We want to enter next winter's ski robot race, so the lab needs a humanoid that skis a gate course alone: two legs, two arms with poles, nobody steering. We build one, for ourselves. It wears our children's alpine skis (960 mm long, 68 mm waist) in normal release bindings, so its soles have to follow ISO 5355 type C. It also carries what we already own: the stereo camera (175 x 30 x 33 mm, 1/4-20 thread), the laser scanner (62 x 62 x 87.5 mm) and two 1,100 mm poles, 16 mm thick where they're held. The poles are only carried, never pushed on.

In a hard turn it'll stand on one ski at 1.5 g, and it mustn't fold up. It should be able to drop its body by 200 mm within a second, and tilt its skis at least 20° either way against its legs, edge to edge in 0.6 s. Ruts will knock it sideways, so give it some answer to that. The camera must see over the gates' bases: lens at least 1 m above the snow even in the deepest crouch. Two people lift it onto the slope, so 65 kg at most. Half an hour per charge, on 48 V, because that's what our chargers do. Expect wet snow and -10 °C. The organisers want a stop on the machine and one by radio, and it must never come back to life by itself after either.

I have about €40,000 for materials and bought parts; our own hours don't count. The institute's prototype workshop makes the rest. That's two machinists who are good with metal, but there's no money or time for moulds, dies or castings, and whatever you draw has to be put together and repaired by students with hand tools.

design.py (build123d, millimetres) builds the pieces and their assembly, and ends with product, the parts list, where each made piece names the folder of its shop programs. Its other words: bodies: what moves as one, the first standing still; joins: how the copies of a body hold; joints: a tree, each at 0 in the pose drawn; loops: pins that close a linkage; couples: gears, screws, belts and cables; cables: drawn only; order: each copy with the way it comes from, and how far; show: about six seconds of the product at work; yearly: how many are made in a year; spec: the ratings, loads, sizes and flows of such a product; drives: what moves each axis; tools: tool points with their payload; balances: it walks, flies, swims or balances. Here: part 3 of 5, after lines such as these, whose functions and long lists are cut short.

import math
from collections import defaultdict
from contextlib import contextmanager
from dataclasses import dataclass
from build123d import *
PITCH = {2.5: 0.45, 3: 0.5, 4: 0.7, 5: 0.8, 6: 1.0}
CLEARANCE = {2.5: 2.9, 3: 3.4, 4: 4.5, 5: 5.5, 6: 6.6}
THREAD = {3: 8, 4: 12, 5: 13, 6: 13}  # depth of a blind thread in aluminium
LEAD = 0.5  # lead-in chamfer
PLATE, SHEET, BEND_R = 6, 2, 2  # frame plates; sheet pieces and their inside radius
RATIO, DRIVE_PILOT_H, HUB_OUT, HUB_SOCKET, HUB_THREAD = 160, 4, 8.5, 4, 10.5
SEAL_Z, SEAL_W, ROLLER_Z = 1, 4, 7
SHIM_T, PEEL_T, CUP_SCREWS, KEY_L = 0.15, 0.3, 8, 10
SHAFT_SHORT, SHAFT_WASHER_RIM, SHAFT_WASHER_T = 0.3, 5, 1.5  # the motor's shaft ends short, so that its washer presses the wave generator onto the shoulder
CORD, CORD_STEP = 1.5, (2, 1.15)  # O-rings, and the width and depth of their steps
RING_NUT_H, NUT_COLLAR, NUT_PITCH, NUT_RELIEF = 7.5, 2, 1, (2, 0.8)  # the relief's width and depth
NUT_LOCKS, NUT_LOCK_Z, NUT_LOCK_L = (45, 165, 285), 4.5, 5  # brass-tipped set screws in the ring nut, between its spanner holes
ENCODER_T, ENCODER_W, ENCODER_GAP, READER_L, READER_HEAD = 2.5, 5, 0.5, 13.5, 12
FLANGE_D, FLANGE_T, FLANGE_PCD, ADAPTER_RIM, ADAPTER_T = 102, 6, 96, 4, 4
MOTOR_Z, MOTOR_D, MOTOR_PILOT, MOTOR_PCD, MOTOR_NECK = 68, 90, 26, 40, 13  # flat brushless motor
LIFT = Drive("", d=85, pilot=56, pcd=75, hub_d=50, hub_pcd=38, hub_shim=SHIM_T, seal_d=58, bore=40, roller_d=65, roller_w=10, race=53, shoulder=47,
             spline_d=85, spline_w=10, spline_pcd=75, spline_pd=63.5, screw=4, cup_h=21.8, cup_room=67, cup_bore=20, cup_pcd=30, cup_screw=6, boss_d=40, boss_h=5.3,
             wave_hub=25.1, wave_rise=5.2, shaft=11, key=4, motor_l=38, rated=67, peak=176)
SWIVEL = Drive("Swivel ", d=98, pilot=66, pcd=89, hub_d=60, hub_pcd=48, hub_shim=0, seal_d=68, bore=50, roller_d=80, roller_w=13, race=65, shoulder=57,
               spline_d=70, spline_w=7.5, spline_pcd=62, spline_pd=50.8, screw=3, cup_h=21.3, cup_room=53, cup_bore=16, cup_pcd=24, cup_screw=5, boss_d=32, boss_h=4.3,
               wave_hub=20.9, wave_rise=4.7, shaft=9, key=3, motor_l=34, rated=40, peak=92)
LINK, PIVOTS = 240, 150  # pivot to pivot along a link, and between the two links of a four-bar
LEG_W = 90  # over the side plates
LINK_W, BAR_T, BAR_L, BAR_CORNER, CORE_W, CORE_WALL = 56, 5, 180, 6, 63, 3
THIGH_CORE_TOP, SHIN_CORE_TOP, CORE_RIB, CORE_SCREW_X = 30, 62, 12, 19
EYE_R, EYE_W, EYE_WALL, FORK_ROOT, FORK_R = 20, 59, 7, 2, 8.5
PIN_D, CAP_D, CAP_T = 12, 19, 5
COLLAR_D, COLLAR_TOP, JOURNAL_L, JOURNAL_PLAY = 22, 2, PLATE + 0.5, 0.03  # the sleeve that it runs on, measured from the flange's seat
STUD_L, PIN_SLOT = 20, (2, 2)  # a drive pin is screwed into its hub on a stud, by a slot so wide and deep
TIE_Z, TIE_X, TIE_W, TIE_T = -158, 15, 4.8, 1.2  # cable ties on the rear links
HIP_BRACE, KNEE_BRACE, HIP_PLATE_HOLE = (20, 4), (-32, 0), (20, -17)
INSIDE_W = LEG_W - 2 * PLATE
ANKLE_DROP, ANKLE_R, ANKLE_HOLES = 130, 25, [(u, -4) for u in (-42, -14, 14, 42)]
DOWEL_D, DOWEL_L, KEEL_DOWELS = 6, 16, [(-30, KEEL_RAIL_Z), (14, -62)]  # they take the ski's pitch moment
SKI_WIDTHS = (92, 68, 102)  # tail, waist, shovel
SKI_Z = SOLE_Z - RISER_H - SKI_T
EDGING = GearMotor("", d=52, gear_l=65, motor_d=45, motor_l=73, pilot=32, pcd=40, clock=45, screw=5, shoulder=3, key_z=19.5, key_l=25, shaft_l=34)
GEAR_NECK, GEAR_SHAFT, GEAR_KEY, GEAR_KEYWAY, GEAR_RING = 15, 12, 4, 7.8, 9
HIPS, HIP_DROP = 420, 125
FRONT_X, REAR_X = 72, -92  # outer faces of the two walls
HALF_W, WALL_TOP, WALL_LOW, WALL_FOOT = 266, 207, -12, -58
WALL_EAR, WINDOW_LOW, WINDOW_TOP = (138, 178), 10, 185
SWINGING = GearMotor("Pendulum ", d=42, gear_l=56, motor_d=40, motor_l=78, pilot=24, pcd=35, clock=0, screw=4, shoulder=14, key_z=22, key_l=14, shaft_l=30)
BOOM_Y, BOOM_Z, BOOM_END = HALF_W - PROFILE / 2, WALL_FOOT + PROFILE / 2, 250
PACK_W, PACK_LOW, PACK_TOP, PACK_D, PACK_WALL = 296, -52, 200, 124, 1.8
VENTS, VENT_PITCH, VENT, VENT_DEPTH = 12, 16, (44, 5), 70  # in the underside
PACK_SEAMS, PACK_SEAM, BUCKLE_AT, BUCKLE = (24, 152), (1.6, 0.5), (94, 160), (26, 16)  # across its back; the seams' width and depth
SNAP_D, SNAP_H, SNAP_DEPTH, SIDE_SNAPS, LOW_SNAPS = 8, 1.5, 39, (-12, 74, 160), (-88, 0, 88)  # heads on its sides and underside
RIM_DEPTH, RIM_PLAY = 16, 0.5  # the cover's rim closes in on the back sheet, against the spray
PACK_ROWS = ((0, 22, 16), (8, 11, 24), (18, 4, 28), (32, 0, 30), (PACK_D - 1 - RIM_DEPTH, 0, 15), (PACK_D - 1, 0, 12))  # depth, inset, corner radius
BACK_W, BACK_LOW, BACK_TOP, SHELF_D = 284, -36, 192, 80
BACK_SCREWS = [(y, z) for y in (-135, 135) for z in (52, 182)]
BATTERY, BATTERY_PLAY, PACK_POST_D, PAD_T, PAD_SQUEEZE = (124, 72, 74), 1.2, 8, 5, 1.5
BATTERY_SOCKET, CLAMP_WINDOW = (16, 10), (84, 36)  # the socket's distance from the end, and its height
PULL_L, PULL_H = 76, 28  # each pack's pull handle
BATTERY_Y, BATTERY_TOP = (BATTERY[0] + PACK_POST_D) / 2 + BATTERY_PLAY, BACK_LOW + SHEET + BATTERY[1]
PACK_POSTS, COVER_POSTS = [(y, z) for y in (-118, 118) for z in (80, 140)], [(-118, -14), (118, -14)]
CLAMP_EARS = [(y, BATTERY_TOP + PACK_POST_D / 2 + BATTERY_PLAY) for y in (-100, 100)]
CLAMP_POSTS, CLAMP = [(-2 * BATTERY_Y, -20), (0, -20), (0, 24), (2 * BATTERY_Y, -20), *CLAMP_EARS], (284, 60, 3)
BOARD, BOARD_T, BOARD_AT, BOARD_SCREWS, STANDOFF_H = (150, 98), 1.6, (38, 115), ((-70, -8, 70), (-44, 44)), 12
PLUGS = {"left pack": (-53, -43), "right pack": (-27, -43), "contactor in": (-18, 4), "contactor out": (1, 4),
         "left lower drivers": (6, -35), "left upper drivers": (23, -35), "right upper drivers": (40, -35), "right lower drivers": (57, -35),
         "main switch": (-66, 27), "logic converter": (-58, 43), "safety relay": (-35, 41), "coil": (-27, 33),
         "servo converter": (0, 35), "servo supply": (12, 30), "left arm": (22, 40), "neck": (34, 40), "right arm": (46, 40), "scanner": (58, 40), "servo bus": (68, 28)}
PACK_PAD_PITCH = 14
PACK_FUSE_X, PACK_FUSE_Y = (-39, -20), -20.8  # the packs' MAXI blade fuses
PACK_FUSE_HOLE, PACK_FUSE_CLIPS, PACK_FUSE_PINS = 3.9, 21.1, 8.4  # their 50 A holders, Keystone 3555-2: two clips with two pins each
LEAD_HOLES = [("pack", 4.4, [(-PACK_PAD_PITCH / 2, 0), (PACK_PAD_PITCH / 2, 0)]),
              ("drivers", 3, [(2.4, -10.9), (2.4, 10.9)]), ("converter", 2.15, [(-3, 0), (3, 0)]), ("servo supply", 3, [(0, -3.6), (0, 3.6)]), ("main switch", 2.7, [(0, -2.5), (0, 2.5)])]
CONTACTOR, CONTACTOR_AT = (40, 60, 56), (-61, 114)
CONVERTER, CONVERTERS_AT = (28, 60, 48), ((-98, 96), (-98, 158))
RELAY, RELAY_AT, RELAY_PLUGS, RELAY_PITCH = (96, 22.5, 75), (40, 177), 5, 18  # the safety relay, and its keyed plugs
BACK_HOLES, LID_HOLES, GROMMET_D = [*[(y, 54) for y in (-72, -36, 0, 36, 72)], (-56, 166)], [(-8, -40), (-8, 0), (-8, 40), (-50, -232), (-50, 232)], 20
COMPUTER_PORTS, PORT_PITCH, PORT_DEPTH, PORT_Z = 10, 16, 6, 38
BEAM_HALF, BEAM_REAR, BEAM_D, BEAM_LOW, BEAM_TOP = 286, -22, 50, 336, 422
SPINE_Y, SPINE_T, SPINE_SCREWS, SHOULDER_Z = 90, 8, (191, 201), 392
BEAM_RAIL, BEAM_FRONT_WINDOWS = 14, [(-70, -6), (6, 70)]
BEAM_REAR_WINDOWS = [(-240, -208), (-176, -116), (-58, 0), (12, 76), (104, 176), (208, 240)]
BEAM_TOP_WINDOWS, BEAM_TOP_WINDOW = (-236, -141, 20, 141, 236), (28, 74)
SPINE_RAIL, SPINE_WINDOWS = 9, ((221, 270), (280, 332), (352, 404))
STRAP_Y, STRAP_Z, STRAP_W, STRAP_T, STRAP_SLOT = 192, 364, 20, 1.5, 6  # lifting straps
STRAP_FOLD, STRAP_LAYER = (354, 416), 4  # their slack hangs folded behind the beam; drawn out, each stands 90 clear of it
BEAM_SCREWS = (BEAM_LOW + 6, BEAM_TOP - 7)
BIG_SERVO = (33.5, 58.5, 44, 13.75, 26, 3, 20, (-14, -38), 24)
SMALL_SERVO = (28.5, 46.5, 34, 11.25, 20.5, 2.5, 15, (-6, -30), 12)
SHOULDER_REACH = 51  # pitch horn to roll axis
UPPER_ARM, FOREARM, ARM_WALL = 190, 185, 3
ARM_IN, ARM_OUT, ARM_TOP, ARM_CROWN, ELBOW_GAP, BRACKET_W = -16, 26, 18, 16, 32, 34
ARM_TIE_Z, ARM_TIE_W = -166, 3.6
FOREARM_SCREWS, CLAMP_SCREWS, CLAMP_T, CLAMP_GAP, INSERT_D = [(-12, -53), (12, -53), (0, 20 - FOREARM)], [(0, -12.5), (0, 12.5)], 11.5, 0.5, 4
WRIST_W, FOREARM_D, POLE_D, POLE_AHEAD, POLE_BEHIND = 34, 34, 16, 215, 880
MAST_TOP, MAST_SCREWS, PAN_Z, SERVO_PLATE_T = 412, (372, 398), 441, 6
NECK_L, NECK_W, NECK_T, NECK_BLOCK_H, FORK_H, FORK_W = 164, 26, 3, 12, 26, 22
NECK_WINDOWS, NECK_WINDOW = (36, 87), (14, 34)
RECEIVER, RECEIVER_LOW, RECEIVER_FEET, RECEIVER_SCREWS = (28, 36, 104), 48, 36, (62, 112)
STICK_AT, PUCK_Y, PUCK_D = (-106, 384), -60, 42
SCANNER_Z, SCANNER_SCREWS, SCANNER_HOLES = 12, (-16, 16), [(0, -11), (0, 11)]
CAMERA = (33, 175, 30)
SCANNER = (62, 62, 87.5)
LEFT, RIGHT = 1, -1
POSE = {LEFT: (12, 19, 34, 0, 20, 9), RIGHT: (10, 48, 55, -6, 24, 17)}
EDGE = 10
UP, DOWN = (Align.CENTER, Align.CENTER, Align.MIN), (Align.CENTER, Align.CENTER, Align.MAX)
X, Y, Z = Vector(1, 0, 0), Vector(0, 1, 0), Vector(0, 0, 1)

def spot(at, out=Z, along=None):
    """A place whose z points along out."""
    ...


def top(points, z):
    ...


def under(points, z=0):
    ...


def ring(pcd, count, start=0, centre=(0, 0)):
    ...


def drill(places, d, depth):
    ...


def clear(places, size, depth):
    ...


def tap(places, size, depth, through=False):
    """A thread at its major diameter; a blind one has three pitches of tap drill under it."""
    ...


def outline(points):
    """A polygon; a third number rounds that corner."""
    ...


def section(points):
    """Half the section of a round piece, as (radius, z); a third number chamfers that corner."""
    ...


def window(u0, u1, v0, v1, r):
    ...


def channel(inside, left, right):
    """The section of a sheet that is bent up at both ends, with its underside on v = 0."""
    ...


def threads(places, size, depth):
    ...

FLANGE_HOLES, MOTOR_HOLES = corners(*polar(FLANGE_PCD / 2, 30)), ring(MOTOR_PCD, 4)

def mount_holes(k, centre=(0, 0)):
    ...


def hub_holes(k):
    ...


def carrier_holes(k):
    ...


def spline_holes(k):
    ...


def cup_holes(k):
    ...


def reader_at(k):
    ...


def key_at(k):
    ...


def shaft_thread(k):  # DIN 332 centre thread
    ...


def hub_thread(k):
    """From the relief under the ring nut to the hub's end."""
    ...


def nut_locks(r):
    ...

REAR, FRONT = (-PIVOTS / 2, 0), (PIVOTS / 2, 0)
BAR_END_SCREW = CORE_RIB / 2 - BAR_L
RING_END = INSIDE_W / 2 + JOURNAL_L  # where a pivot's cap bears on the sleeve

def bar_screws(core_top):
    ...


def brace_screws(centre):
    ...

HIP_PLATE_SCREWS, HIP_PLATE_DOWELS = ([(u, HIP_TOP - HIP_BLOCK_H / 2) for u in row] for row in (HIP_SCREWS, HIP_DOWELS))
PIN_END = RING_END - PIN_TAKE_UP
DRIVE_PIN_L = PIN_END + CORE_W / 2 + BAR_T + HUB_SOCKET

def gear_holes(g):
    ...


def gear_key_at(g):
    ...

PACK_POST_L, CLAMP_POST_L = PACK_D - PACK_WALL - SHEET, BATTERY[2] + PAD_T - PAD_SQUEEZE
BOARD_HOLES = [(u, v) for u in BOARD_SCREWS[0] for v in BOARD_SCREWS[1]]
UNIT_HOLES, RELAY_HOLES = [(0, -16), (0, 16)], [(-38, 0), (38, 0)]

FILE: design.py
UNIT_SCREWS = [(y + u, z + v) for y, z in (CONTACTOR_AT, *CONVERTERS_AT) for u, v in UNIT_HOLES] + [(RELAY_AT[0] + u, RELAY_AT[1] + v) for u, v in RELAY_HOLES]
BOARD_STANDOFFS = [(BOARD_AT[0] - u, BOARD_AT[1] + v) for u, v in BOARD_HOLES]


def make_back_sheet():
    out = BEND_R + SHEET
    with BuildPart() as part:
        extrude(Plane((0, 0, 0), x_dir=Y, z_dir=X) * outline([(BACK_TOP, 0), (BACK_LOW, 0, out), (BACK_LOW, -SHELF_D), (BACK_LOW + SHEET, -SHELF_D),
                                                              (BACK_LOW + SHEET, -SHEET, BEND_R), (BACK_TOP, -SHEET)]), BACK_W / 2, both=True)
        clear(top([*BACK_SCREWS, *PACK_POSTS, *CLAMP_POSTS, *UNIT_SCREWS], 0), 4, SHEET)
        clear(top(BOARD_STANDOFFS, 0), 3, SHEET)
        drill(top(BACK_HOLES, 0), GROMMET_D, SHEET)
    return part.part


def spacer_post(length):
    with BuildPart() as part:
        revolve(section([(0, 0), (PACK_POST_D / 2, 0, LEAD), (PACK_POST_D / 2, length, LEAD), (0, length)]), Axis.Z)
        tap(top([(0, 0)], length) + under([(0, 0)]), 4, 10)
    return part.part


def make_pack_post():
    return spacer_post(PACK_POST_L)


def make_clamp_post():
    return spacer_post(CLAMP_POST_L)


def make_cover_post():
    return spacer_post(PACK_POST_L - CLAMP_POST_L - CLAMP[2])


def clamp_outline(thickness):
    middle = BATTERY_TOP - BATTERY[1] / 2
    with BuildPart() as part:
        with BuildSketch():
            with Locations((0, middle)):
                RectangleRounded(CLAMP[0], CLAMP[1], 8)
            for y, z in CLAMP_EARS:
                add(window(y - 9, y + 9, middle, z + 9, 8))
            with Locations((-BATTERY_Y, middle), (BATTERY_Y, middle)):
                RectangleRounded(*CLAMP_WINDOW, 8, mode=Mode.SUBTRACT)
        extrude(amount=thickness)
    return part.part


def make_battery_clamp():
    with BuildPart() as part:
        add(clamp_outline(CLAMP[2]))
        clear(top(CLAMP_POSTS + COVER_POSTS, CLAMP[2]), 4, CLAMP[2])
    return part.part


def make_battery_pad():
    with BuildPart() as part:
        add(clamp_outline(PAD_T))
        drill(top(CLAMP_POSTS + COVER_POSTS, PAD_T), PACK_POST_D + 1, PAD_T)
    return part.part


def make_battery():
    with BuildPart() as part:
        Box(*BATTERY, align=DOWN)
        chamfer(part.edges(), 3)
        with Locations((0, BATTERY[1] / 2, BATTERY_SOCKET[0] - BATTERY[2])):  # keyed, shrouded socket
            Box(PACK_PAD_PITCH + 16, 2 * BATTERY_SOCKET[1], 14)
        for t, mode in ((STRAP_T, Mode.ADD), (0, Mode.SUBTRACT)):  # its pull handle, which stands out through the clamp's window
            half, deep = PULL_L / 2 + t, -BATTERY[2] - PULL_H - t
            extrude(Plane.XZ * outline([(-half, -BATTERY[2]), (-half, deep, 14 + t), (half, deep, 14 + t), (half, -BATTERY[2])]), STRAP_W / 2, both=True, mode=mode)
    return part.part


def make_contactor():
    w, h, t = CONTACTOR
    with BuildPart() as part:
        Box(w, h, 6, align=DOWN)
        Cylinder(w / 2 - 1, t - 10, align=DOWN)
        with Locations((0, -10, 10 - t), (0, 10, 10 - t)):
            Cylinder(4, 10, align=DOWN)
        drill(top(UNIT_HOLES, 0), 4, 8)
    return part.part


def make_converter():
    w, h, t = CONVERTER
    with BuildPart() as part:
        Box(w, h, t, align=DOWN)
        with Locations((0, 0, -t)), GridLocations(8, 0, 3, 1):  # fins
            Box(4, h, 8, align=UP, mode=Mode.SUBTRACT)
        drill(top(UNIT_HOLES, 0), 4, 8)
    return part.part


def make_safety_relay():
    w, h, t = RELAY
    with BuildPart() as part:
        Box(w, h, t - PORT_DEPTH, align=DOWN)
        with Locations((0, 0, -t)), GridLocations(RELAY_PITCH, 0, RELAY_PLUGS, 1):
            Box(RELAY_PITCH - 3, h - 3, PORT_DEPTH, align=UP)
        drill(top(RELAY_HOLES, 0), 4, 8)
    return part.part


def make_standoff():
    with BuildPart() as part:
        with BuildSketch():
            RegularPolygon(2.75, 6, major_radius=False)
            Circle(1.5, mode=Mode.SUBTRACT)
        extrude(amount=-STANDOFF_H)
    return part.part


def make_power_board():
    with BuildPart() as part:
        Box(*BOARD, BOARD_T, align=UP)
        drill(top(BOARD_HOLES, BOARD_T), 3.2, BOARD_T)
        for kind, d, places in LEAD_HOLES:
            drill(top([(x + u, y + v) for name, (x, y) in PLUGS.items() if name.endswith(kind) for u, v in places], BOARD_T), d, BOARD_T)
        pins = [(x, PACK_FUSE_Y + (clip * PACK_FUSE_CLIPS + pin * PACK_FUSE_PINS) / 2) for x in PACK_FUSE_X for clip in (-1, 1) for pin in (-1, 1)]
        drill(top(pins, BOARD_T), PACK_FUSE_HOLE, BOARD_T)
    return part.part


def make_pack_cover():  # z = 0 is the outside of its back
    middle, high = (PACK_TOP + PACK_LOW) / 2, PACK_TOP - PACK_LOW
    with BuildPart() as part:
        for wall, mode in ((0, Mode.ADD), (PACK_WALL, Mode.SUBTRACT)):
            for k, (z, inset, r) in enumerate(PACK_ROWS):
                inset += wall * (1.2 if k < 3 else 1)
                with BuildSketch(Plane.XY.offset(z + (wall if k == 0 else 0))):
                    if wall and z == PACK_D - 1:
                        with Locations((0, (BACK_TOP + BACK_LOW) / 2)):
                            RectangleRounded(BACK_W + 2 * RIM_PLAY, BACK_TOP - BACK_LOW + 2 * RIM_PLAY, RIM_PLAY)
                    else:
                        with Locations((0, middle)):
                            RectangleRounded(PACK_W - 2 * inset, high - 2 * inset, r - wall)
            loft(ruled=True, mode=mode)
        clear(top(PACK_POSTS + COVER_POSTS, PACK_WALL), 4, PACK_WALL)
        with BuildSketch():  # the buckle is sunk like the seams, as this face lies on the printer's bed
            with Locations(BUCKLE_AT):
                SlotOverall(*BUCKLE)
                SlotOverall(*[size - 2 * PACK_SEAM[0] for size in BUCKLE], mode=Mode.SUBTRACT)
            with Locations(*[(0, z) for z in PACK_SEAMS]):
                Rectangle(PACK_W, PACK_SEAM[0])
        extrude(amount=PACK_SEAM[1], mode=Mode.SUBTRACT)
        with Locations(*[spot((side * PACK_W / 2, z, SNAP_DEPTH), X * side) for side in (LEFT, RIGHT) for z in SIDE_SNAPS], *[spot((y, PACK_LOW, SNAP_DEPTH), -Y) for y in LOW_SNAPS]):
            Cone(SNAP_D / 2, SNAP_D / 2 - SNAP_H, SNAP_H, align=UP)
        with BuildSketch(Plane.XZ.offset(-PACK_LOW - 6)):
            with Locations((0, VENT_DEPTH)), GridLocations(VENT_PITCH, 0, VENTS, 1):
                SlotOverall(*VENT, rotation=90)
        extrude(amount=12, mode=Mode.SUBTRACT)
    return part.part


# ---------------------------------------------------------------- servos: the output's axis is z, the tail points along -x
def servo_sides(size, sides=(LEFT, RIGHT), extra=0):
    return [spot((x, side * (size[0] / 2 + extra), z), Y * side) for side in sides for x in size[7] for z in (-size[8] / 2, size[8] / 2)]


def horn_span(size):
    return size[2] / 2 + size[5]


def horn_holes(size, side, extra=0):
    return [spot((u, v, side * (horn_span(size) + extra)), Z * side) for u, v in ring(size[6], 4)]


def servo_case(size):
    width, length, depth, nose, horn = size[:5]
    with BuildPart() as part:
        extrude(window(nose - length, nose, -width / 2, width / 2, 3), depth / 2, both=True)
        drill([spot((0, 0, side * depth / 2), Z * side) for side in (1, -1)], horn + 0.2, 3.1)
        Hole(4.05)
        drill(servo_sides(size), 2.5, 5)
    return part.part


def servo_horn(size):
    r, span, root = size[4] / 2, horn_span(size), size[2] / 2 - 3
    with BuildPart() as part:  # horn, shaft and idler
        revolve(section([(0, -span), (r, -span, LEAD), (r, -root), (4, -root), (4, root), (r, root), (r, span, LEAD), (0, span)]), Axis.Z)
        drill(horn_holes(size, 1) + horn_holes(size, -1), 2.5, 5)
    return part.part


def make_arm_servo():
    return servo_case(BIG_SERVO)


def make_arm_servo_horn():
    return servo_horn(BIG_SERVO)


def make_head_servo():
    return servo_case(SMALL_SERVO)


def make_head_servo_horn():
    return servo_horn(SMALL_SERVO)


# ---------------------------------------------------------------- shoulder beam
BEAM_FRONT, BEAM_MID, RIB_Y = BEAM_REAR + BEAM_D, BEAM_REAR + BEAM_D / 2, BEAM_HALF - PLATE / 2
BEAM_HOLES = [(side * y, z) for side in (LEFT, RIGHT) for y in (SPINE_Y, RIB_Y) for z in BEAM_SCREWS]
TOP_HOLES = [(BEAM_MID, side * y) for side in (LEFT, RIGHT) for y in (SPINE_Y, RIB_Y)]
PITCH_SERVO_Y = BEAM_HALF - BIG_SERVO[2] / 2
STICK_HOLES = [(STICK_AT[0], STICK_AT[1] + v) for v in (-10, 10)]


def beam_threads(thickness):
    tap([spot((x, z, thickness / 2), X * way) for x, way in ((BEAM_REAR, -1), (BEAM_FRONT, 1)) for z in BEAM_SCREWS] + [spot((BEAM_MID, BEAM_TOP, thickness / 2), Y)], 3, THREAD[3])


def make_spine():
    rear, front = REAR_X + PLATE, FRONT_X - PLATE
    with BuildPart() as part:
        with BuildSketch():
            add(outline([(rear, WINDOW_TOP), (front, WINDOW_TOP), (front, WALL_TOP), (BEAM_FRONT, WALL_TOP), (BEAM_FRONT, BEAM_TOP), (BEAM_REAR, BEAM_TOP), (BEAM_REAR, WALL_TOP), (rear, WALL_TOP)]))
            for low, high in SPINE_WINDOWS:
                add(window(BEAM_REAR + SPINE_RAIL, BEAM_FRONT - SPINE_RAIL, low, high, 8), mode=Mode.SUBTRACT)
        extrude(amount=SPINE_T)
        tap([spot((x, z, SPINE_T / 2), X * way) for x, way in ((rear, -1), (front, 1)) for z in SPINE_SCREWS], 4, THREAD[4])
        beam_threads(SPINE_T)
    return part.part


def make_beam_rib():
    width, length, _, nose = BIG_SERVO[:4]
    high, low, deep = SHOULDER_Z + nose + 0.3, SHOULDER_Z + nose - length - 0.3, BEAM_REAR + width + 0.3
    with BuildPart() as part:
        extrude(outline([(BEAM_REAR, BEAM_LOW), (BEAM_FRONT, BEAM_LOW), (BEAM_FRONT, BEAM_TOP), (BEAM_REAR, BEAM_TOP), (BEAM_REAR, high), (deep, high, 3), (deep, low, 3), (BEAM_REAR, low)]), PLATE)
        beam_threads(PLATE)
    return part.part


def beam_plate(windows):
    with BuildPart() as part:
        with BuildSketch():
            add(window(-BEAM_HALF, BEAM_HALF, BEAM_LOW, BEAM_TOP, 2))
            for u0, u1 in windows:
                add(window(u0, u1, BEAM_LOW + BEAM_RAIL, BEAM_TOP - BEAM_RAIL, 8), mode=Mode.SUBTRACT)
            with Locations(*[(side * STRAP_Y, STRAP_Z - STRAP_SLOT / 2) for side in (LEFT, RIGHT)]):
                RectangleRounded(STRAP_W + 2, STRAP_SLOT, 0.8, mode=Mode.SUBTRACT)
        extrude(amount=SHEET)
        clear(top(BEAM_HOLES, SHEET), 3, SHEET)
    return part.part


def make_beam_front_plate():
    return beam_plate(BEAM_FRONT_WINDOWS)

def make_beam_rear_plate():
    with BuildPart() as part:
        add(beam_plate(BEAM_REAR_WINDOWS))
        clear(top([(side * PITCH_SERVO_Y + u, SHOULDER_Z + v) for side in (LEFT, RIGHT) for u in (-BIG_SERVO[8] / 2, BIG_SERVO[8] / 2) for v in BIG_SERVO[7]], SHEET), 2.5, SHEET)
        clear(top(STICK_HOLES, SHEET), 3, SHEET)
    return part.part


def make_beam_top_plate():
    with BuildPart() as part:
        with BuildSketch():
            add(window(BEAM_REAR - SHEET, BEAM_FRONT + SHEET, -BEAM_HALF, BEAM_HALF, 2))
            with Locations(*[(BEAM_MID, y) for y in BEAM_TOP_WINDOWS]):
                RectangleRounded(*BEAM_TOP_WINDOW, 8, mode=Mode.SUBTRACT)
        extrude(amount=SHEET)
        clear(top(TOP_HOLES, SHEET), 3, SHEET)
        clear(top([(BEAM_MID, PUCK_Y)], SHEET), 4, SHEET)
    return part.part


def make_lifting_strap():  # through both plates of the beam; its knot isn't drawn
    rear, front, high, (low, fold) = BEAM_REAR - SHEET, BEAM_FRONT + SHEET, BEAM_TOP + SHEET, STRAP_FOLD
    with BuildPart() as part:
        for t, mode in ((STRAP_T, Mode.ADD), (0, Mode.SUBTRACT)):
            middle, outer = rear - STRAP_LAYER - STRAP_T + t, rear - 2 * STRAP_LAYER - t
            extrude(Plane.XZ * outline([(rear - t, STRAP_Z - t), (front + t, STRAP_Z - t), (front + t, high + t), (outer, high + t, 6 + t), (outer, low - t, 1 + t), (middle, low - t, 1 + t),
                                        (middle, fold - t, 1 + STRAP_T - t), (rear - t, fold - t, 1 + STRAP_T - t)]), STRAP_W / 2, both=True, mode=mode)
    return part.part


def make_mirroring_stick():
    with BuildPart() as part:
        extrude(window(STICK_AT[0] - 18, STICK_AT[0] + 22, STICK_AT[1] - 20, STICK_AT[1] + 20, 12), -24)
        fillet(part.edges().group_by(Axis.Z)[0], 7)
        drill(top(STICK_HOLES, 0), 3, 7)
    return part.part


def make_stick_plug():
    with BuildPart() as part:
        with Locations(spot((STICK_AT[0] + 2, STICK_AT[1] + 20, -12), Y)):
            Box(15, 14, 26, align=UP)
    return part.part


def make_satellite_antenna():
    with BuildPart() as part:
        revolve(section([(0, 0), (PUCK_D / 2, 0), (PUCK_D / 2, 16, 6), (0, 16)]), Axis.Z)
        drill(under([(0, 0)]), 4, 8)
    return part.part


# ---------------------------------------------------------------- arms: drawn for the left, with y outward
ARM_SPAN = horn_span(BIG_SERVO)
ELBOW_X = BIG_SERVO[0] / 2 - ARM_SPAN
ELBOW_HOLES = [(y, -UPPER_ARM - x) for y in (-BIG_SERVO[8] / 2, BIG_SERVO[8] / 2) for x in BIG_SERVO[7]]
ARM_END = 8 - UPPER_ARM
ARM_OUTLINE = [(ARM_IN, ARM_END, 2), (ARM_OUT - 6, ARM_END, 2), (ARM_OUT - 6, ELBOW_GAP - 6 - UPPER_ARM), (ARM_OUT, ELBOW_GAP - UPPER_ARM), (ARM_OUT, ARM_TOP, ARM_CROWN), (ARM_IN, ARM_TOP, 14)]
FOREARM_EDGE = [(ARM_SPAN + ARM_WALL, -30), (WRIST_W / 2, 14 - FOREARM)]


def make_shoulder_bracket():  # its web lies on the pitch horn, z = 0
    width, reach = BIG_SERVO[0], SHOULDER_REACH + BIG_SERVO[7][0] + 5
    with BuildPart() as part:
        extrude(Plane.YZ * channel(width, reach, reach), BRACKET_W / 2, both=True)
        clear(top(ring(BIG_SERVO[6], 4, 45), SHEET), 2.5, SHEET)
        clear([spot((x, side * (width / 2 + SHEET), SHOULDER_REACH + z), Y * side) for side in (LEFT, RIGHT) for x in (-BIG_SERVO[8] / 2, BIG_SERVO[8] / 2) for z in BIG_SERVO[7]], 2.5, SHEET)
    return part.part


def make_left_upper_arm():
    wide, slim, t = ARM_SPAN, ELBOW_X + BIG_SERVO[0] / 2, ARM_WALL
    front = [(slim, ARM_END), (slim, 48 - UPPER_ARM), (wide, -22), (wide, ARM_TOP)]
    with BuildPart() as part:
        extrude(Plane.XZ.offset(-ARM_IN) * outline(front + [(x + t, z) for x, z in front[::-1]]), ARM_IN - ARM_OUT)
        extrude(Plane.XZ.offset(t - ARM_OUT) * outline([(-ARM_SPAN, ELBOW_GAP - UPPER_ARM), (slim, ELBOW_GAP - UPPER_ARM), *front[1:3], (wide, ARM_TOP - ARM_CROWN), (-ARM_SPAN, ARM_TOP - ARM_CROWN)]), -t)
        extrude(Plane.YZ * outline(ARM_OUTLINE), 2 * ARM_SPAN, both=True, mode=Mode.INTERSECT)
        clear([spot((wide + t, y, z), X) for y, z in ring(BIG_SERVO[6], 4)] + [spot((slim + t, y, z), X) for y, z in ELBOW_HOLES], 2.5, t)
    return part.part


def make_right_upper_arm():
    return mirror(make_left_upper_arm(), Plane.XZ)


def make_upper_arm_plate():
    with BuildPart() as part:
        extrude(outline(ARM_OUTLINE), SHEET)
        clear(top(ring(BIG_SERVO[6], 4) + ELBOW_HOLES, SHEET), 2.5, SHEET)
    return part.part


def make_arm_tie():  # round the upper arm's two sides and the elbow servo between them
    rear, front, half = -ARM_SPAN - SHEET, ELBOW_X + BIG_SERVO[0] / 2 + ARM_WALL, BIG_SERVO[2] / 2
    with BuildPart() as part:
        for t, mode in ((TIE_T, Mode.ADD), (0, Mode.SUBTRACT)):
            extrude(outline([(rear - t, -half - t, 1 + t), (front + t, -half - t, 1 + t), (front + t, half + t, 1 + t), (rear - t, half + t, 1 + t)]), ARM_TIE_W / 2, both=True, mode=mode)
        with Locations((rear - 2, 0, 0)):
            Box(4, 5, ARM_TIE_W + 1.6)
    return part.part


def make_forearm():
    half, t, wrist = FOREARM_D / 2, ARM_WALL, CLAMP_GAP - FOREARM
    edge = [(FOREARM_EDGE[0][0], half), *FOREARM_EDGE, (WRIST_W / 2, wrist)]
    with BuildPart() as part:
        extrude(Plane.YZ * outline(edge + [(-y, z) for y, z in edge[::-1]]), half, both=True)
        extrude(Plane.XZ * outline([(-half, wrist), (half, wrist), (half, half, 8), (-half, half, half)]), ARM_SPAN + t, both=True, mode=Mode.INTERSECT)
        extrude(Plane.YZ * outline([(ARM_SPAN, half), (-ARM_SPAN, half), (-ARM_SPAN, -30), (1.4 - ARM_SPAN, -48), (ARM_SPAN - 1.4, -48), (ARM_SPAN, -30)]), half, both=True, mode=Mode.SUBTRACT)
        extrude(Plane.YZ.offset(half - t) * outline([(ARM_SPAN - 2.2, -58), (2.2 - ARM_SPAN, -58), (2 - WRIST_W / 2, 26 - FOREARM), (WRIST_W / 2 - 2, 26 - FOREARM)]), -FOREARM_D, mode=Mode.SUBTRACT)
        drill([spot((half, 0, -FOREARM), X)], POLE_D, FOREARM_D)
        clear([spot((x, side * (ARM_SPAN + t), z), Y * side) for side in (LEFT, RIGHT) for x, z in ring(BIG_SERVO[6], 4)], 2.5, t)
        drill([spot((-half, y, z), -X) for y, z in FOREARM_SCREWS] + under(CLAMP_SCREWS, wrist), INSERT_D, 9)
    return part.part


def make_forearm_plate():
    with BuildPart() as part:
        extrude(outline([(y, z, 2) for y, z in FOREARM_EDGE] + [(-y, z, 2) for y, z in FOREARM_EDGE[::-1]]), SHEET)
        clear(top(FOREARM_SCREWS, SHEET), 3, SHEET)
    return part.part


def make_pole_clamp():  # the pole's axis is x
    with BuildPart() as part:
        extrude(Plane.YZ.offset(FOREARM_D / 2) * outline([(-WRIST_W / 2, -CLAMP_GAP), (-WRIST_W / 2, -CLAMP_T), (WRIST_W / 2, -CLAMP_T), (WRIST_W / 2, -CLAMP_GAP)]), -2.5 * FOREARM_D)
        chamfer(part.edges().filter_by(Axis.Z), 4)
        drill([spot((FOREARM_D / 2, 0, 0), X)], POLE_D, 2.5 * FOREARM_D)
        clear(top(CLAMP_SCREWS, 0), 3, CLAMP_T)
    return part.part


def make_pole_tube():  # the pole's pieces lie along z, from the clamp
    with BuildPart() as part:
        revolve(section([(0, -140), (POLE_D / 2 + 1.5, -140, 2), (POLE_D / 2 + 1.5, -110, 1), (POLE_D / 2, -110), (POLE_D / 2, POLE_AHEAD - 125), (0, POLE_AHEAD - 125)]), Axis.Z)
    return part.part


def make_pole_grip():
    z = POLE_AHEAD
    with BuildPart() as part:
        revolve(section([(0, z - 125), (15, z - 125, 3), (15, z - 114, 3), (11, z - 112), (13, z - 65), (11.5, z - 28), (16, z - 20), (16, z, 7), (0, z)]), Axis.Z)
    return part.part


def make_pole_shaft():
    z = -POLE_BEHIND
    with BuildPart() as part:
        revolve(section([(0, z), (4.5, z), (6.5, z + 8), (6.5, z + 55), (10, z + 58), (10, z + 66), (5.5, z + 72), (7, -140), (0, -140)]), Axis.Z)
    return part.part


# ---------------------------------------------------------------- head and scanner
HEAD_SPAN = horn_span(SMALL_SERVO)
TILT_HOLES = [(u, v) for u in (-SMALL_SERVO[8] / 2, SMALL_SERVO[8] / 2) for v in SMALL_SERVO[7]]
NECK_SCREWS = [(y, NECK_BLOCK_H / 2) for y in (-8, 8)]


def make_mast_plate():
    with BuildPart() as part:
        extrude(outline([(-10, MAST_SCREWS[0] - 12, 2), (10, MAST_SCREWS[0] - 12, 2), (10, MAST_TOP, 4), (35, PAN_Z - 12, 4), (35, PAN_Z + 12, 3), (-10, PAN_Z + 12, 3)]), SERVO_PLATE_T)
        clear(top([(0, z) for z in MAST_SCREWS], SERVO_PLATE_T), 5, SERVO_PLATE_T)
        clear(top([(-v, PAN_Z + u) for u, v in TILT_HOLES], SERVO_PLATE_T), 2.5, SERVO_PLATE_T)
    return part.part


def make_scanner_plate():
    with BuildPart() as part:
        extrude(outline([(-24, BOOM_Z - 10, 3), (24, BOOM_Z - 10, 3), (24, BOOM_Z + 10, 4), (13, BOOM_Z + 22, 4), (13, SCANNER_Z - 2, 2), (-13, SCANNER_Z - 2, 2),
                         (-13, BOOM_Z + 22, 4), (-24, BOOM_Z + 10, 4)]), SERVO_PLATE_T)
        clear(top([(y, BOOM_Z) for y in SCANNER_SCREWS], SERVO_PLATE_T), 5, SERVO_PLATE_T)
        clear(top([(u, SCANNER_Z + v) for u, v in TILT_HOLES], SERVO_PLATE_T), 2.5, SERVO_PLATE_T)
    return part.part


def make_neck_block():
    with BuildPart() as part:
        Box(SMALL_SERVO[0], NECK_W, NECK_BLOCK_H, align=UP)
        clear(top(ring(SMALL_SERVO[6], 4), NECK_BLOCK_H), 2.5, NECK_BLOCK_H)
        tap([spot((way * SMALL_SERVO[0] / 2, y, z), X * way) for way in (1, -1) for y, z in NECK_SCREWS], 3, 7)
    return part.part


def make_neck_plate():
    with BuildPart() as part:
        with BuildSketch():
            add(window(-NECK_W / 2, NECK_W / 2, 0.5, NECK_L - 2, 2))
            with Locations(*[(0, z) for z in NECK_WINDOWS]):
                RectangleRounded(*NECK_WINDOW, 4, mode=Mode.SUBTRACT)
        extrude(amount=NECK_T)
        clear(top(NECK_SCREWS + [(0, z) for z in RECEIVER_SCREWS], NECK_T), 3, NECK_T)
        clear(top([(u, NECK_L + v) for u, v in TILT_HOLES], NECK_T), 2.5, NECK_T)
    return part.part


def make_tilt_fork():  # z = 0 is the face that carries the camera or the scanner
    with BuildPart() as part:
        extrude(Plane.YZ * channel(2 * HEAD_SPAN, FORK_H + FORK_W / 2, FORK_H + FORK_W / 2), FORK_W / 2, both=True)
        fillet(part.edges().filter_by(Axis.Y).group_by(Axis.Z)[-1], 8)
        clear(top([(0, 0)], SHEET), 6, SHEET)
        clear(top(SCANNER_HOLES, SHEET), 3, SHEET)
        clear([spot((x, side * (HEAD_SPAN + SHEET), FORK_H + z), Y * side) for side in (LEFT, RIGHT) for x, z in ring(SMALL_SERVO[6], 4)], 2.5, SHEET)
    return part.part


def make_camera():  # tripod thread 1/4-20
    d, w, h = CAMERA
    with BuildPart() as part:
        with BuildSketch(Plane.YZ):
            with Locations((0, h / 2)):
                SlotOverall(w, h)
        extrude(amount=d / 2, both=True)
        fillet(part.edges().group_by(Axis.X)[0], 7)
        drill([spot((d / 2, y, h / 2), X) for y in (-60, 60)], 16, 2)
        drill(under([(0, 0)]), 6.35, 8)
    return part.part


def make_camera_screw():
    with BuildPart() as part:
        revolve(section([(0, -8), (3.175, -8, 0.6), (3.175, 0), (5.5, 0), (5.5, 3.3, 1.5), (0, 3.3)]), Axis.Z)
        with BuildSketch(Plane.XY.offset(3.3)):
            RegularPolygon(2, 6, major_radius=False)
        extrude(amount=-2.2, mode=Mode.SUBTRACT)
    return part.part


def make_scanner():
    w, d, h = SCANNER
    with BuildPart() as part:
        extrude(window(-w / 2, w / 2, -d / 2, d / 2, 6), 44)
        revolve(section([(0, 44), (28, 44), (24, 72), (25.5, 72), (25.5, h, 3), (0, h)]), Axis.Z)
        drill(under(SCANNER_HOLES), 3, 6)
    return part.part


def make_receiver():  # on the rear neck plate, x = 0, with its whip antenna
    d, w, h = RECEIVER
    low, whip = RECEIVER_LOW, -RECEIVER_FEET - d / 2
    with BuildPart() as part:
        extrude(Plane.YZ.offset(-RECEIVER_FEET) * window(-w / 2, w / 2, low, low + h, 8), -d)
        chamfer(part.edges().group_by(Axis.X)[0], 4)
        with Locations(*[spot((0, 0, z), X) for z in RECEIVER_SCREWS]):
            Cylinder(5, RECEIVER_FEET, align=DOWN)
        with Locations(spot((whip, -w / 2, low + 14), -Y)):
            Cylinder(4.5, 53, align=UP)
        with Locations((whip, -w / 2 - 48, low + 14)):
            Cylinder(3.5, 230, align=UP)
        drill([spot((0, 0, z), X) for z in RECEIVER_SCREWS], 3, 7)
    return part.part


# ---------------------------------------------------------------- assembly: places, bodies, joints and order
PLACES, BODIES, PIECES = defaultdict(list), defaultdict(list), {}
JOINS, JOINTS, LOOPS, COUPLES, DRIVES, CABLES, TOOLS, ORDER = [], [], [], [], [], [], [], [[]]


def point(frame, *at):
    return [round(v, 4) for v in (frame * Pos(*at)).position]


def heading(frame, way):
    return [round(v, 6) for v in (frame * Pos(Vector(way).normalized())).position - frame.position]


def copy_of(piece, body, at):
    PLACES[piece].append(at)
    BODIES[body].append(f"{piece}-{len(PLACES[piece])}")
    return BODIES[body][-1]


def step(names, at, way, travel):
    ORDER[-1].append({"put": names, "from": heading(at, way), "travel": travel} if ORDER[-1] else {"put": names})
    return names


def put(piece, body, at, way=Z, travel=60):
    """One copy, which comes from way in its own coordinates."""
    return step([copy_of(piece, body, at)], at, way, travel)[0]


def put_unit(parts, at, way=Z, travel=60):
    """The parts (piece, body) of one bought unit, which share their origin."""
    return step([copy_of(piece, body, at) for piece, body in parts], at, way, travel)


def screw(kind, d, length, body, frame, places, travel=None):
    """Screws that are driven from the same side. All go in with medium thread locker."""
    piece = f"{kind} screw M{d}x{length}"
    PIECES[piece] = {"bought": f"{dict(Cap='ISO4762', Button='ISO7380', Sunk='ISO10642', Set='ISO4026')[kind]} M{d}x{length}"}
    if kind == "Cap":  # class 12.9, zinc flake
        PIECES[piece].update(material="alloy steel", finish="zinc steel")
    if kind == "Sunk" and d < 5:  # A2-70; the larger countersunk screws, of drives, hubs, keels and hips, are class 10.9
        PIECES[piece].update(material="stainless steel", finish="stainless steel")
    return step([copy_of(piece, body, frame * p) for p in places], frame * places[0], Z, travel or length + 10)


@contextmanager
def group(name, at, way=Z, travel=100):
    """What is built aside, and then goes in as one."""
    ORDER.append([])
    yield
    steps = ORDER.pop()
    ORDER[-1].append({"group": name, "steps": steps})
    ORDER[-1].append({"put": ["@" + name], "from": heading(at, way), "travel": travel} if any("put" in s for s in ORDER[-1]) else {"put": ["@" + name]})


def hinge(name, on, moves, frame, axis, limits=None, now=0):
    """limits and now count from the joint's own zero; the range counts from the pose."""
    JOINTS.append({"name": name, "type": "hinge", "on": on, "moves": moves, "at": point(frame, 0, 0, 0), "axis": heading(frame, axis)})
    if limits:
        JOINTS[-1]["range"] = [round(v - now, 2) for v in limits]


def joint_drive(k, name, fixed, moving, at, turn, sense):
    """A drive at its mounting face. turn: its hub's angle; sense: 1 if the joint's axis is the drive's z."""
    hub_at, rotor, m = at * Rot(0, 0, turn), name + " rotor", k.screw

    def own(piece):
        return (k.prefix + piece).capitalize()

    housing = put(own("Drive housing"), fixed, at)
    seal = put(own("Output seal"), fixed, at * Pos(0, 0, SEAL_Z))
    put_unit([(own("Output bearing outer"), fixed), (own("Output bearing inner"), moving)], at * Pos(0, 0, ROLLER_Z))  # H6 and h5
    put(own("Output hub"), moving, hub_at, -Z)
    nut_at = hub_at * Pos(0, 0, k.roller_top)
    nut = put(own("Ring nut"), moving, nut_at)  # on the inner ring alone: bedded at 120 N m, slackened, and tightened with thread locker to 80 N m
    for lock in nut_locks(k.bore / 2 + NUT_LOCK_L):
        put("Lock screw", moving, nut_at * lock, Z, 10)
    magnet = put(own("Encoder ring"), moving, at * Pos(0, 0, k.reader_z - ENCODER_W / 2))  # it shuts the lock screws in
    put(own("Housing o-ring"), fixed, at * Pos(0, 0, k.rim - CORD_STEP[1] / 2))
    put(own("Bearing shim"), fixed, at * Pos(0, 0, k.roller_top))  # peeled until the seated carrier nips the outer ring by 0.03
    put(own("Spline carrier"), fixed, at)
    if k.foot:
        screw("Cap", 4, 25, fixed, at, top(carrier_holes(k), k.foot), 60)
    put(own("Friction shim"), moving, hub_at * Pos(0, 0, k.cup_z - SHIM_T))
    cup = put(own("Flexspline"), moving, hub_at)
    screw("Cap", k.cup_screw, 16, moving, hub_at, top(cup_holes(k), k.cup_z + k.boss_h), 60)  # their heads bear on the cup's hard boss
    put(own("Circular spline"), fixed, at)
    screw("Cap", m, 16 if k.foot else 55, fixed, at, top(spline_holes(k), k.spline_top))
    put("Encoder reader", fixed, at * reader_at(k))
    put(own("Adapter o-ring"), fixed, at * Pos(0, 0, k.carrier_top + CORD_STEP[1] / 2))
    with group(name + " motor", at):
        stator, bell = put_unit([(own("Motor stator"), fixed), (own("Motor rotor"), rotor)], at)
        put(own("Motor adapter"), fixed, at, -Z)
        screw("Sunk", 4, 10, fixed, at, under(MOTOR_HOLES, MOTOR_Z - ADAPTER_T))
        put(own("Motor key"), rotor, at * key_at(k), Y, 8)
        wave = put(own("Wave generator"), rotor, at, -Z)
        put(own("Shaft washer"), rotor, at * Pos(0, 0, k.spline_z - SHAFT_WASHER_T), -Z)
        screw("Cap", m, 2 * m + 4, rotor, at, under([(0, 0)], k.spline_z - SHAFT_WASHER_T))
    screw("Cap", 3, 10, fixed, at, top(FLANGE_HOLES, k.carrier_top + ADAPTER_RIM), 60)
    JOINS.extend([[seal, housing, "press"], [magnet, nut, "glue"]])
    hinge(rotor, fixed, rotor, at, Z * sense)
    COUPLES.append({"follows": rotor, "drive": name, "ratio": -RATIO, "between": [wave, cup], "unit": True})
    # The ratings are the reducers'. Through 160 to 1 at 65 %, the larger motor gives 73 N m, and 176 N m at 12 A; the smaller 48 N m, and 92 N m at 6.3 A
    DRIVES.append({"joint": name, "by": [stator, bell], "rated": k.rated, "peak": k.peak, "speed": 100, "brake": False})


def made(material, finish, *names):
    PIECES.update({name: {"folder": name.lower().replace(" ", "_"), "material": material, "finish": finish} for name in names})


def bought(name, what, material, finish, grams, **more):
    PIECES[name] = {"bought": what, "material": material, "finish": finish, "grams": grams, **more}


ALU, BRIGHT, BLACK = "aluminium 6061-T6", "aluminium", "black anodised"
for k, size, bearing, motor, grams in ((LIFT, 25, "RE4010", "230 W, 0.7 N m at 5 A", (210, 84, 126, 510, 290, 93, 67, 19, 0.7)),
                                       (SWIVEL, 20, "RE5013", "160 W, 0.46 N m at 3.3 A", (130, 56, 84, 390, 240, 157, 113, 23, 0.4))):
    def own(*pieces):
        return [(k.prefix + piece).capitalize() for piece in pieces]

    def fine_thread(male, start, end):
        return {"male": male, "d": k.bore, "pitch": NUT_PITCH, "from": [0, 0, start], "to": [0, 0, end]}

    made(ALU, BRIGHT, *own("Drive housing"))
    made(ALU, BLACK, *own("Spline carrier", "Motor adapter"))
    made("aluminium 7075-T6", BRIGHT, *own("Output hub", "Ring nut"))
    PIECES[own("Output hub")[0]]["threads"] = [*threads(under([(0, 0)], HUB_SOCKET - HUB_OUT), 6, THREAD[6]), fine_thread(True, *hub_thread(k))]
    PIECES[own("Ring nut")[0]]["threads"] = [fine_thread(False, 0, RING_NUT_H)]
    reducer = f"strain wave reducer CSF-{size}-{RATIO}-2A, {k.rated} N m rated, {k.peak} N m peak"
    motor = f"flat brushless motor {MOTOR_D} x {k.motor_l}, 48 V, {motor}, 3200 rpm, sealed bearings, potted winding, Hall sensors and encoder"
    roller = f"crossed roller bearing {bearing} UU, {k.bore} x {k.roller_d} x {k.roller_w}"
    bought(*own("Circular spline"), reducer, "cast iron", "grey steel", grams[0])
    bought(*own("Flexspline"), reducer, "alloy steel", "bright steel", grams[1])
    bought(*own("Wave generator"), reducer, "bearing steel", "bright steel", grams[2])
    bought(*own("Motor stator"), motor, "steel and copper", "black anodised", grams[3], threads=threads(under(MOTOR_HOLES, MOTOR_Z), 4, 8.5))
    bought(*own("Motor rotor"), motor, "steel", "zinc steel", grams[4], threads=threads(*shaft_thread(k)))
    bought(*own("Shaft washer"), f"shaft end washer {CLEARANCE[k.screw]} x {k.shaft + SHAFT_WASHER_RIM} x {SHAFT_WASHER_T}", "steel", "zinc steel", k.screw / 2)
    bought(*own("Motor key"), f"parallel key {k.key} x {k.key} x {KEY_L}, round ends", "steel C45", "steel", round(0.07 * k.key ** 2, 1))
    bought(*own("Output bearing outer"), roller, "bearing steel", "bright steel", grams[5])
    bought(*own("Output bearing inner"), roller, "bearing steel", "bright steel", grams[6])
    bought(*own("Bearing shim"), f"laminated shim ring {k.ledge} x {k.roller_d - 0.2} x {PEEL_T}, layers of 0.025", "stainless steel", "stainless steel", 2)
    bought(*own("Friction shim"), f"friction shim for a size {size} strain wave cup, {k.cup_bore} x {k.boss_d - 1} x {SHIM_T}, diamond-coated", "steel", "grey steel", grams[8])
    bought(*own("Output seal"), f"shaft seal {k.hub_d} x {k.seal_d} x {SEAL_W}, NBR, single lip", "rubber NBR", "black rubber", 5)
    bought(*own("Encoder ring"), f"magnetic encoder ring {k.nut_d:g} x {k.nut_d + 2 * ENCODER_T:g} x {ENCODER_W}, absolute", "steel and ferrite", "dark grey plastic", grams[7])
    for piece, bore in zip(own("Housing o-ring", "Adapter o-ring"), (k.roller_d, k.spline_d)):
        PIECES[piece] = {"bought": f"ORING {bore}x{CORD}", "material": "rubber NBR", "finish": "black rubber"}
bought("Lock screw", f"brass-tipped set screw M3 x {NUT_LOCK_L}", "alloy steel", "blackened steel", 0.2,
       threads=[{"male": True, "d": 3, "pitch": PITCH[3], "from": [0, 0, 0], "to": [0, 0, -NUT_LOCK_L]}])
bought("Hub shim", f"friction shim for a 50 mm output flange, {SHIM_T} thick, diamond-coated", "steel", "grey steel", 1.8)
bought("Encoder reader", f"magnetic encoder reader M6, absolute 14 bit, 5 V, air gap {ENCODER_GAP}, IP67", "stainless steel", "black plastic", 8,
       threads=[{"male": True, "d": 6, "pitch": 1, "from": [0, 0, 0], "to": [0, 0, -READER_L]}])
GEAR_PARTS = "Gearhead", "Gear motor", "Gear shaft", "Crank key"
for g, rating, grams in ((EDGING, "150 W, 156 to 1, 30 N m rated at 3.6 A, 45 N m peak at 5.5 A, 36 rpm", (720, 420, 45)),
                         (SWINGING, "120 W, 156 to 1, 15 N m rated, 22.5 N m peak at 4 A, 45 rpm", (420, 340, 45))):
    names, what = [(g.prefix + piece).capitalize() for piece in GEAR_PARTS], f"planetary gear motor {g.d} mm, brushless, 48 V, {rating}, encoder"
    bought(names[0], what, "stainless steel", "stainless steel", grams[0], threads=threads(top(gear_holes(g), 0), g.screw, 10))
    bought(names[1], what, "steel and copper", "black paint", grams[1])
    bought(names[2], what, "steel", "bright steel", grams[2])
    bought(names[3], f"gear shaft key {GEAR_KEY} x {GEAR_KEY} x {g.key_l}, round ends", "steel C45", "steel", round(0.12 * g.key_l, 1))


def pivot_bearing(seat_body, pin_body, at, holder):
    JOINS.append([put("Pivot bush", seat_body, at, Z, 12), holder, "press"])
    put("Pivot sleeve", pin_body, at, Z, 12)


def dowels(piece, body, holder, frame, places):
    """Pressed into the faces at places."""
    JOINS.extend([put(piece, body, frame * p * Pos(0, 0, PLATE - DOWEL_L), Z, 15), holder, "press"] for p in places)


def pivot_cap(body, at, length=16):  # its screw is tightened to 8 N m
    put("Pivot cap", body, at, Z, 15)
    screw("Sunk", 6, length, body, at, [Pos(0, 0, CAP_T)])


def clinch_nuts(holder, frame, places):
    JOINS.extend([put("Clinch nut", "torso", frame * p, Z, 6), holder, "press"] for p in places)


def grommets(holder, frame, places):
    JOINS.extend([put("Grommet", "torso", frame * p, Z, 10), holder, "snap"] for p in places)


def centring_pin(holder, body, at):
    JOINS.append([put("Centring pin", body, at, Z, 20), holder, "press"])


def mounted_drive(k, name, fixed, moving, at, turn, sense):
    UNITS[name] = fixed, at
    with group(name + " drive", at, Z, 30):
        joint_drive(k, name, fixed, moving, at, turn, sense)
    screw("Sunk", 5, 16, fixed, at, under(mount_holes(k), -PLATE))
    if k.hub_shim:
        put("Hub shim", moving, at * Rot(0, 0, turn) * Pos(0, 0, -HUB_OUT), -Z, 10)


def gear_motor(g, name, fixed, moving, at, shaft_at, path):
    """It gets its key first. path: its ways and travels, from its place outward."""
    case, motor, shaft, key = ((g.prefix + piece).capitalize() for piece in GEAR_PARTS)
    UNITS[name] = fixed, at
    with group(name + " gear motor", at):
        case, _, shaft = step([copy_of(case, fixed, at), copy_of(motor, fixed, at), copy_of(shaft, moving, shaft_at)], at, Z, 0)
        put(key, moving, shaft_at * gear_key_at(g), Y, 10)
    ORDER[-1][-1] = {"put": ORDER[-1][-1]["put"], "path": [[travel * v for v in heading(at, way)] for way, travel in path]}
    return case, shaft


def face(frame, y, u=0, v=0):
    """A place on a leg that looks sideways, with its y upward."""
    return frame * spot((u, y, v), Y * math.copysign(1, y), X * -math.copysign(1, y))


def side_plate(piece, body, frame, side):
    return put(piece, body, frame * spot((0, side * INSIDE_W / 2, 0), Y * side, X), Z, 20)


def plate_screws(d, length, body, frame, side, points):
    screw("Sunk", d, length, body, frame, [spot((u, side * LEG_W / 2, v), Y * side) for u, v in points])


def tie(piece, body, at, holder):
    ORDER[-1].append({"put": [copy_of(piece, body, at)], "in_place": "tied"})
    JOINS.append([BODIES[body][-1], holder, "tie"])


def link(kind, body, below, frame, inward=None):
    """A thigh or shin link; the sleeves in its eye go with the body below. inward: the side of its drive."""
    start = THIGH_CORE_TOP if kind == "Thigh" else SHIN_CORE_TOP
    core = put(kind + " core", body, frame)
    for side in (LEFT, RIGHT):
        pivot_bearing(body, below, face(frame, side * EYE_W / 2, 0, -LINK), core)
        if side == LEFT:
            put("Eye spacer", below, face(frame, -EYE_W / 2, 0, -LINK) * Pos(0, 0, JOURNAL_L - EYE_W), Z, 65)
    for side in (LEFT, RIGHT):
        at = face(frame, side * CORE_W / 2)
        put(kind + (" bar" if inward is None else " drive bar" if side == inward else " access bar"), body, at, Z, 20)
        screw("Sunk", 5, 16, body, at, top(bar_screws(start), BAR_T))
    if kind == "Thigh":
        put("Hip spacer", body, face(frame, CORE_W / 2) * Pos(0, 0, -CORE_W), Y, 45)
    if (kind == "Thigh") == (inward is None):  # on the link whose lower end closes on the other one
        way = 1 if kind == "Thigh" else -1
        JOINS.append([put("Stop pad", body, frame * spot((way * LINK_W / 2, 0, BAR_END_SCREW), X * way, Y), Z, 10), core, "glue"])
    return core


def leg_frames(torso, side):
    roll, thigh, shin = POSE[side][:3]
    yoke = torso * Pos(0, side * HIPS / 2, 0) * Rot(side * roll, 0, 0)
    hip = yoke * Pos(0, 0, -HIP_DROP)
    knee = hip * Pos(LINK * math.sin(math.radians(thigh)), 0, -LINK * math.cos(math.radians(thigh)))
    ankle = knee * Pos(-LINK * math.sin(math.radians(shin)), 0, -LINK * math.cos(math.radians(shin)))
    return yoke, hip, knee, ankle


def axle_height(edge):
    return -(Rot(abs(edge), 0, 0) * Pos(0, -SKI_WIDTHS[2] / 2, SKI_Z)).position.Z


# The torso leans so that both skis stand on the snow
ROLL_AXES = {side: (leg_frames(Pos(), side)[3] * Pos(0, 0, -ANKLE_DROP)).position for side in (LEFT, RIGHT)}
STANCE = ROLL_AXES[LEFT] - ROLL_AXES[RIGHT]
LEAN = -math.degrees(math.atan2(STANCE.Z, STANCE.Y))
TORSO = Pos(0, 0, axle_height(EDGE) - (Rot(LEAN, 0, 0) * Pos(ROLL_AXES[LEFT])).position.Z) * Rot(LEAN, 0, 0)
NAME = {LEFT: "left", RIGHT: "right"}
FRAMES, UNITS = {"torso": TORSO}, {}  # of each body; and the body and place of each unit that a cable reaches
BODIES["torso"] = []


def four_bar(side, kind, upper, lower, angle):
    """Two links between the plates of the body above, the front one screwed to its drive."""
    n, frame, inward, stage = NAME[side], FRAMES[upper], -side, f"{NAME[side]} {kind.lower()}"
    front, rear, hip = stage + " front", stage + " rear", kind == "Thigh"
    below = {front: f"{n} shin front" if hip else lower, rear: f"{n} shin rear" if hip else lower}
    sense = -1 if hip else 1
    for body, (u, _) in ((front, FRONT), (rear, REAR)):
        FRAMES[body] = frame * Pos(u, 0, 0) * Rot(0, sense * angle, 0)
    plates = [f"{n.title()} {where} hip plate" if hip else f"{where.title()} knee plate" for where in ("inner", "outer")]
    brace = HIP_BRACE if hip else KNEE_BRACE
    with group(stage + " drive side", frame if hip else FRAMES[front], Y * inward if hip else -Z, 60):
        plate = side_plate(plates[0], upper, frame, inward)
        pivot_bearing(upper, rear, frame * spot((REAR[0], inward * INSIDE_W / 2, 0), Y * side), plate)
        mounted_drive(LIFT, stage, upper, front, face(frame, inward * LEG_W / 2, FRONT[0]), inward * sense * angle, inward * sense)
        with group(front, FRAMES[front], Y * side, 30):
            link(kind, front, below[front], FRAMES[front], inward)
        screw("Sunk", 6, 14, front, face(FRAMES[front], inward * CORE_W / 2), under(hub_holes(LIFT)), 90)
    if hip:
        plate_screws(5, 16, upper, frame, inward, HIP_PLATE_SCREWS)
    put("Brace", upper, frame * Pos(brace[0], 0, brace[1]), Y * side, 90)
    plate_screws(4, 16, upper, frame, inward, brace_screws(brace))
    with group(rear, FRAMES[rear], Y * side if hip else -Z, 90 if hip else 60):
        core = link(kind, rear, below[rear], FRAMES[rear])
    put("Pivot shim", rear, face(FRAMES[rear], inward * (CORE_W / 2 + BAR_T)), X * inward, 60)
    for body in (front, rear):
        put("Pivot shim", body, face(FRAMES[body], side * (CORE_W / 2 + BAR_T)), Z, 10)
    tie("Cable tie", rear, FRAMES[rear] * spot((0, 0, TIE_Z), Z * side, -X), core)
    with group(stage + " outer plate", frame, Y * side, 20):
        plate = side_plate(plates[1], upper, frame, side)
        for body, (u, _) in ((front, FRONT), (rear, REAR)):
            pivot_bearing(upper, body, frame * spot((u, side * INSIDE_W / 2, 0), Y * inward), plate)
    pin_at = FRAMES[front] * spot((0, side * PIN_END, 0), Y * inward)
    with group(stage + " drive pin", pin_at, -Z, 110):  # with thread locker on both halves of the stud
        put("Drive pin", front, pin_at)
        put("Drive stud", front, pin_at * Pos(0, 0, DRIVE_PIN_L + STUD_L / 2), Z, 15)
    put("Pivot pin", rear, face(FRAMES[rear], side) * Pos(0, 0, -1), Z, 100)
    plate_screws(4, 16, upper, frame, side, brace_screws(brace))
    if hip:
        plate_screws(5, 16, upper, frame, side, HIP_PLATE_SCREWS)
    for body, way in ((front, side), (rear, side), (rear, inward)):
        pivot_cap(body, face(FRAMES[body], way * RING_END))
    hinge(stage, upper, front, FRAMES[front], Y * sense, (15, 65), angle)
    hinge(rear + " pivot", upper, rear, FRAMES[rear], Y * sense)
    hinge(lower + " pivot", front, lower, FRAMES[front] * Pos(0, 0, -LINK), Y * -sense)
    LOOPS.append({"between": [rear, below[rear]], "at": point(FRAMES[rear], 0, 0, -LINK), "axis": heading(frame, Y)})
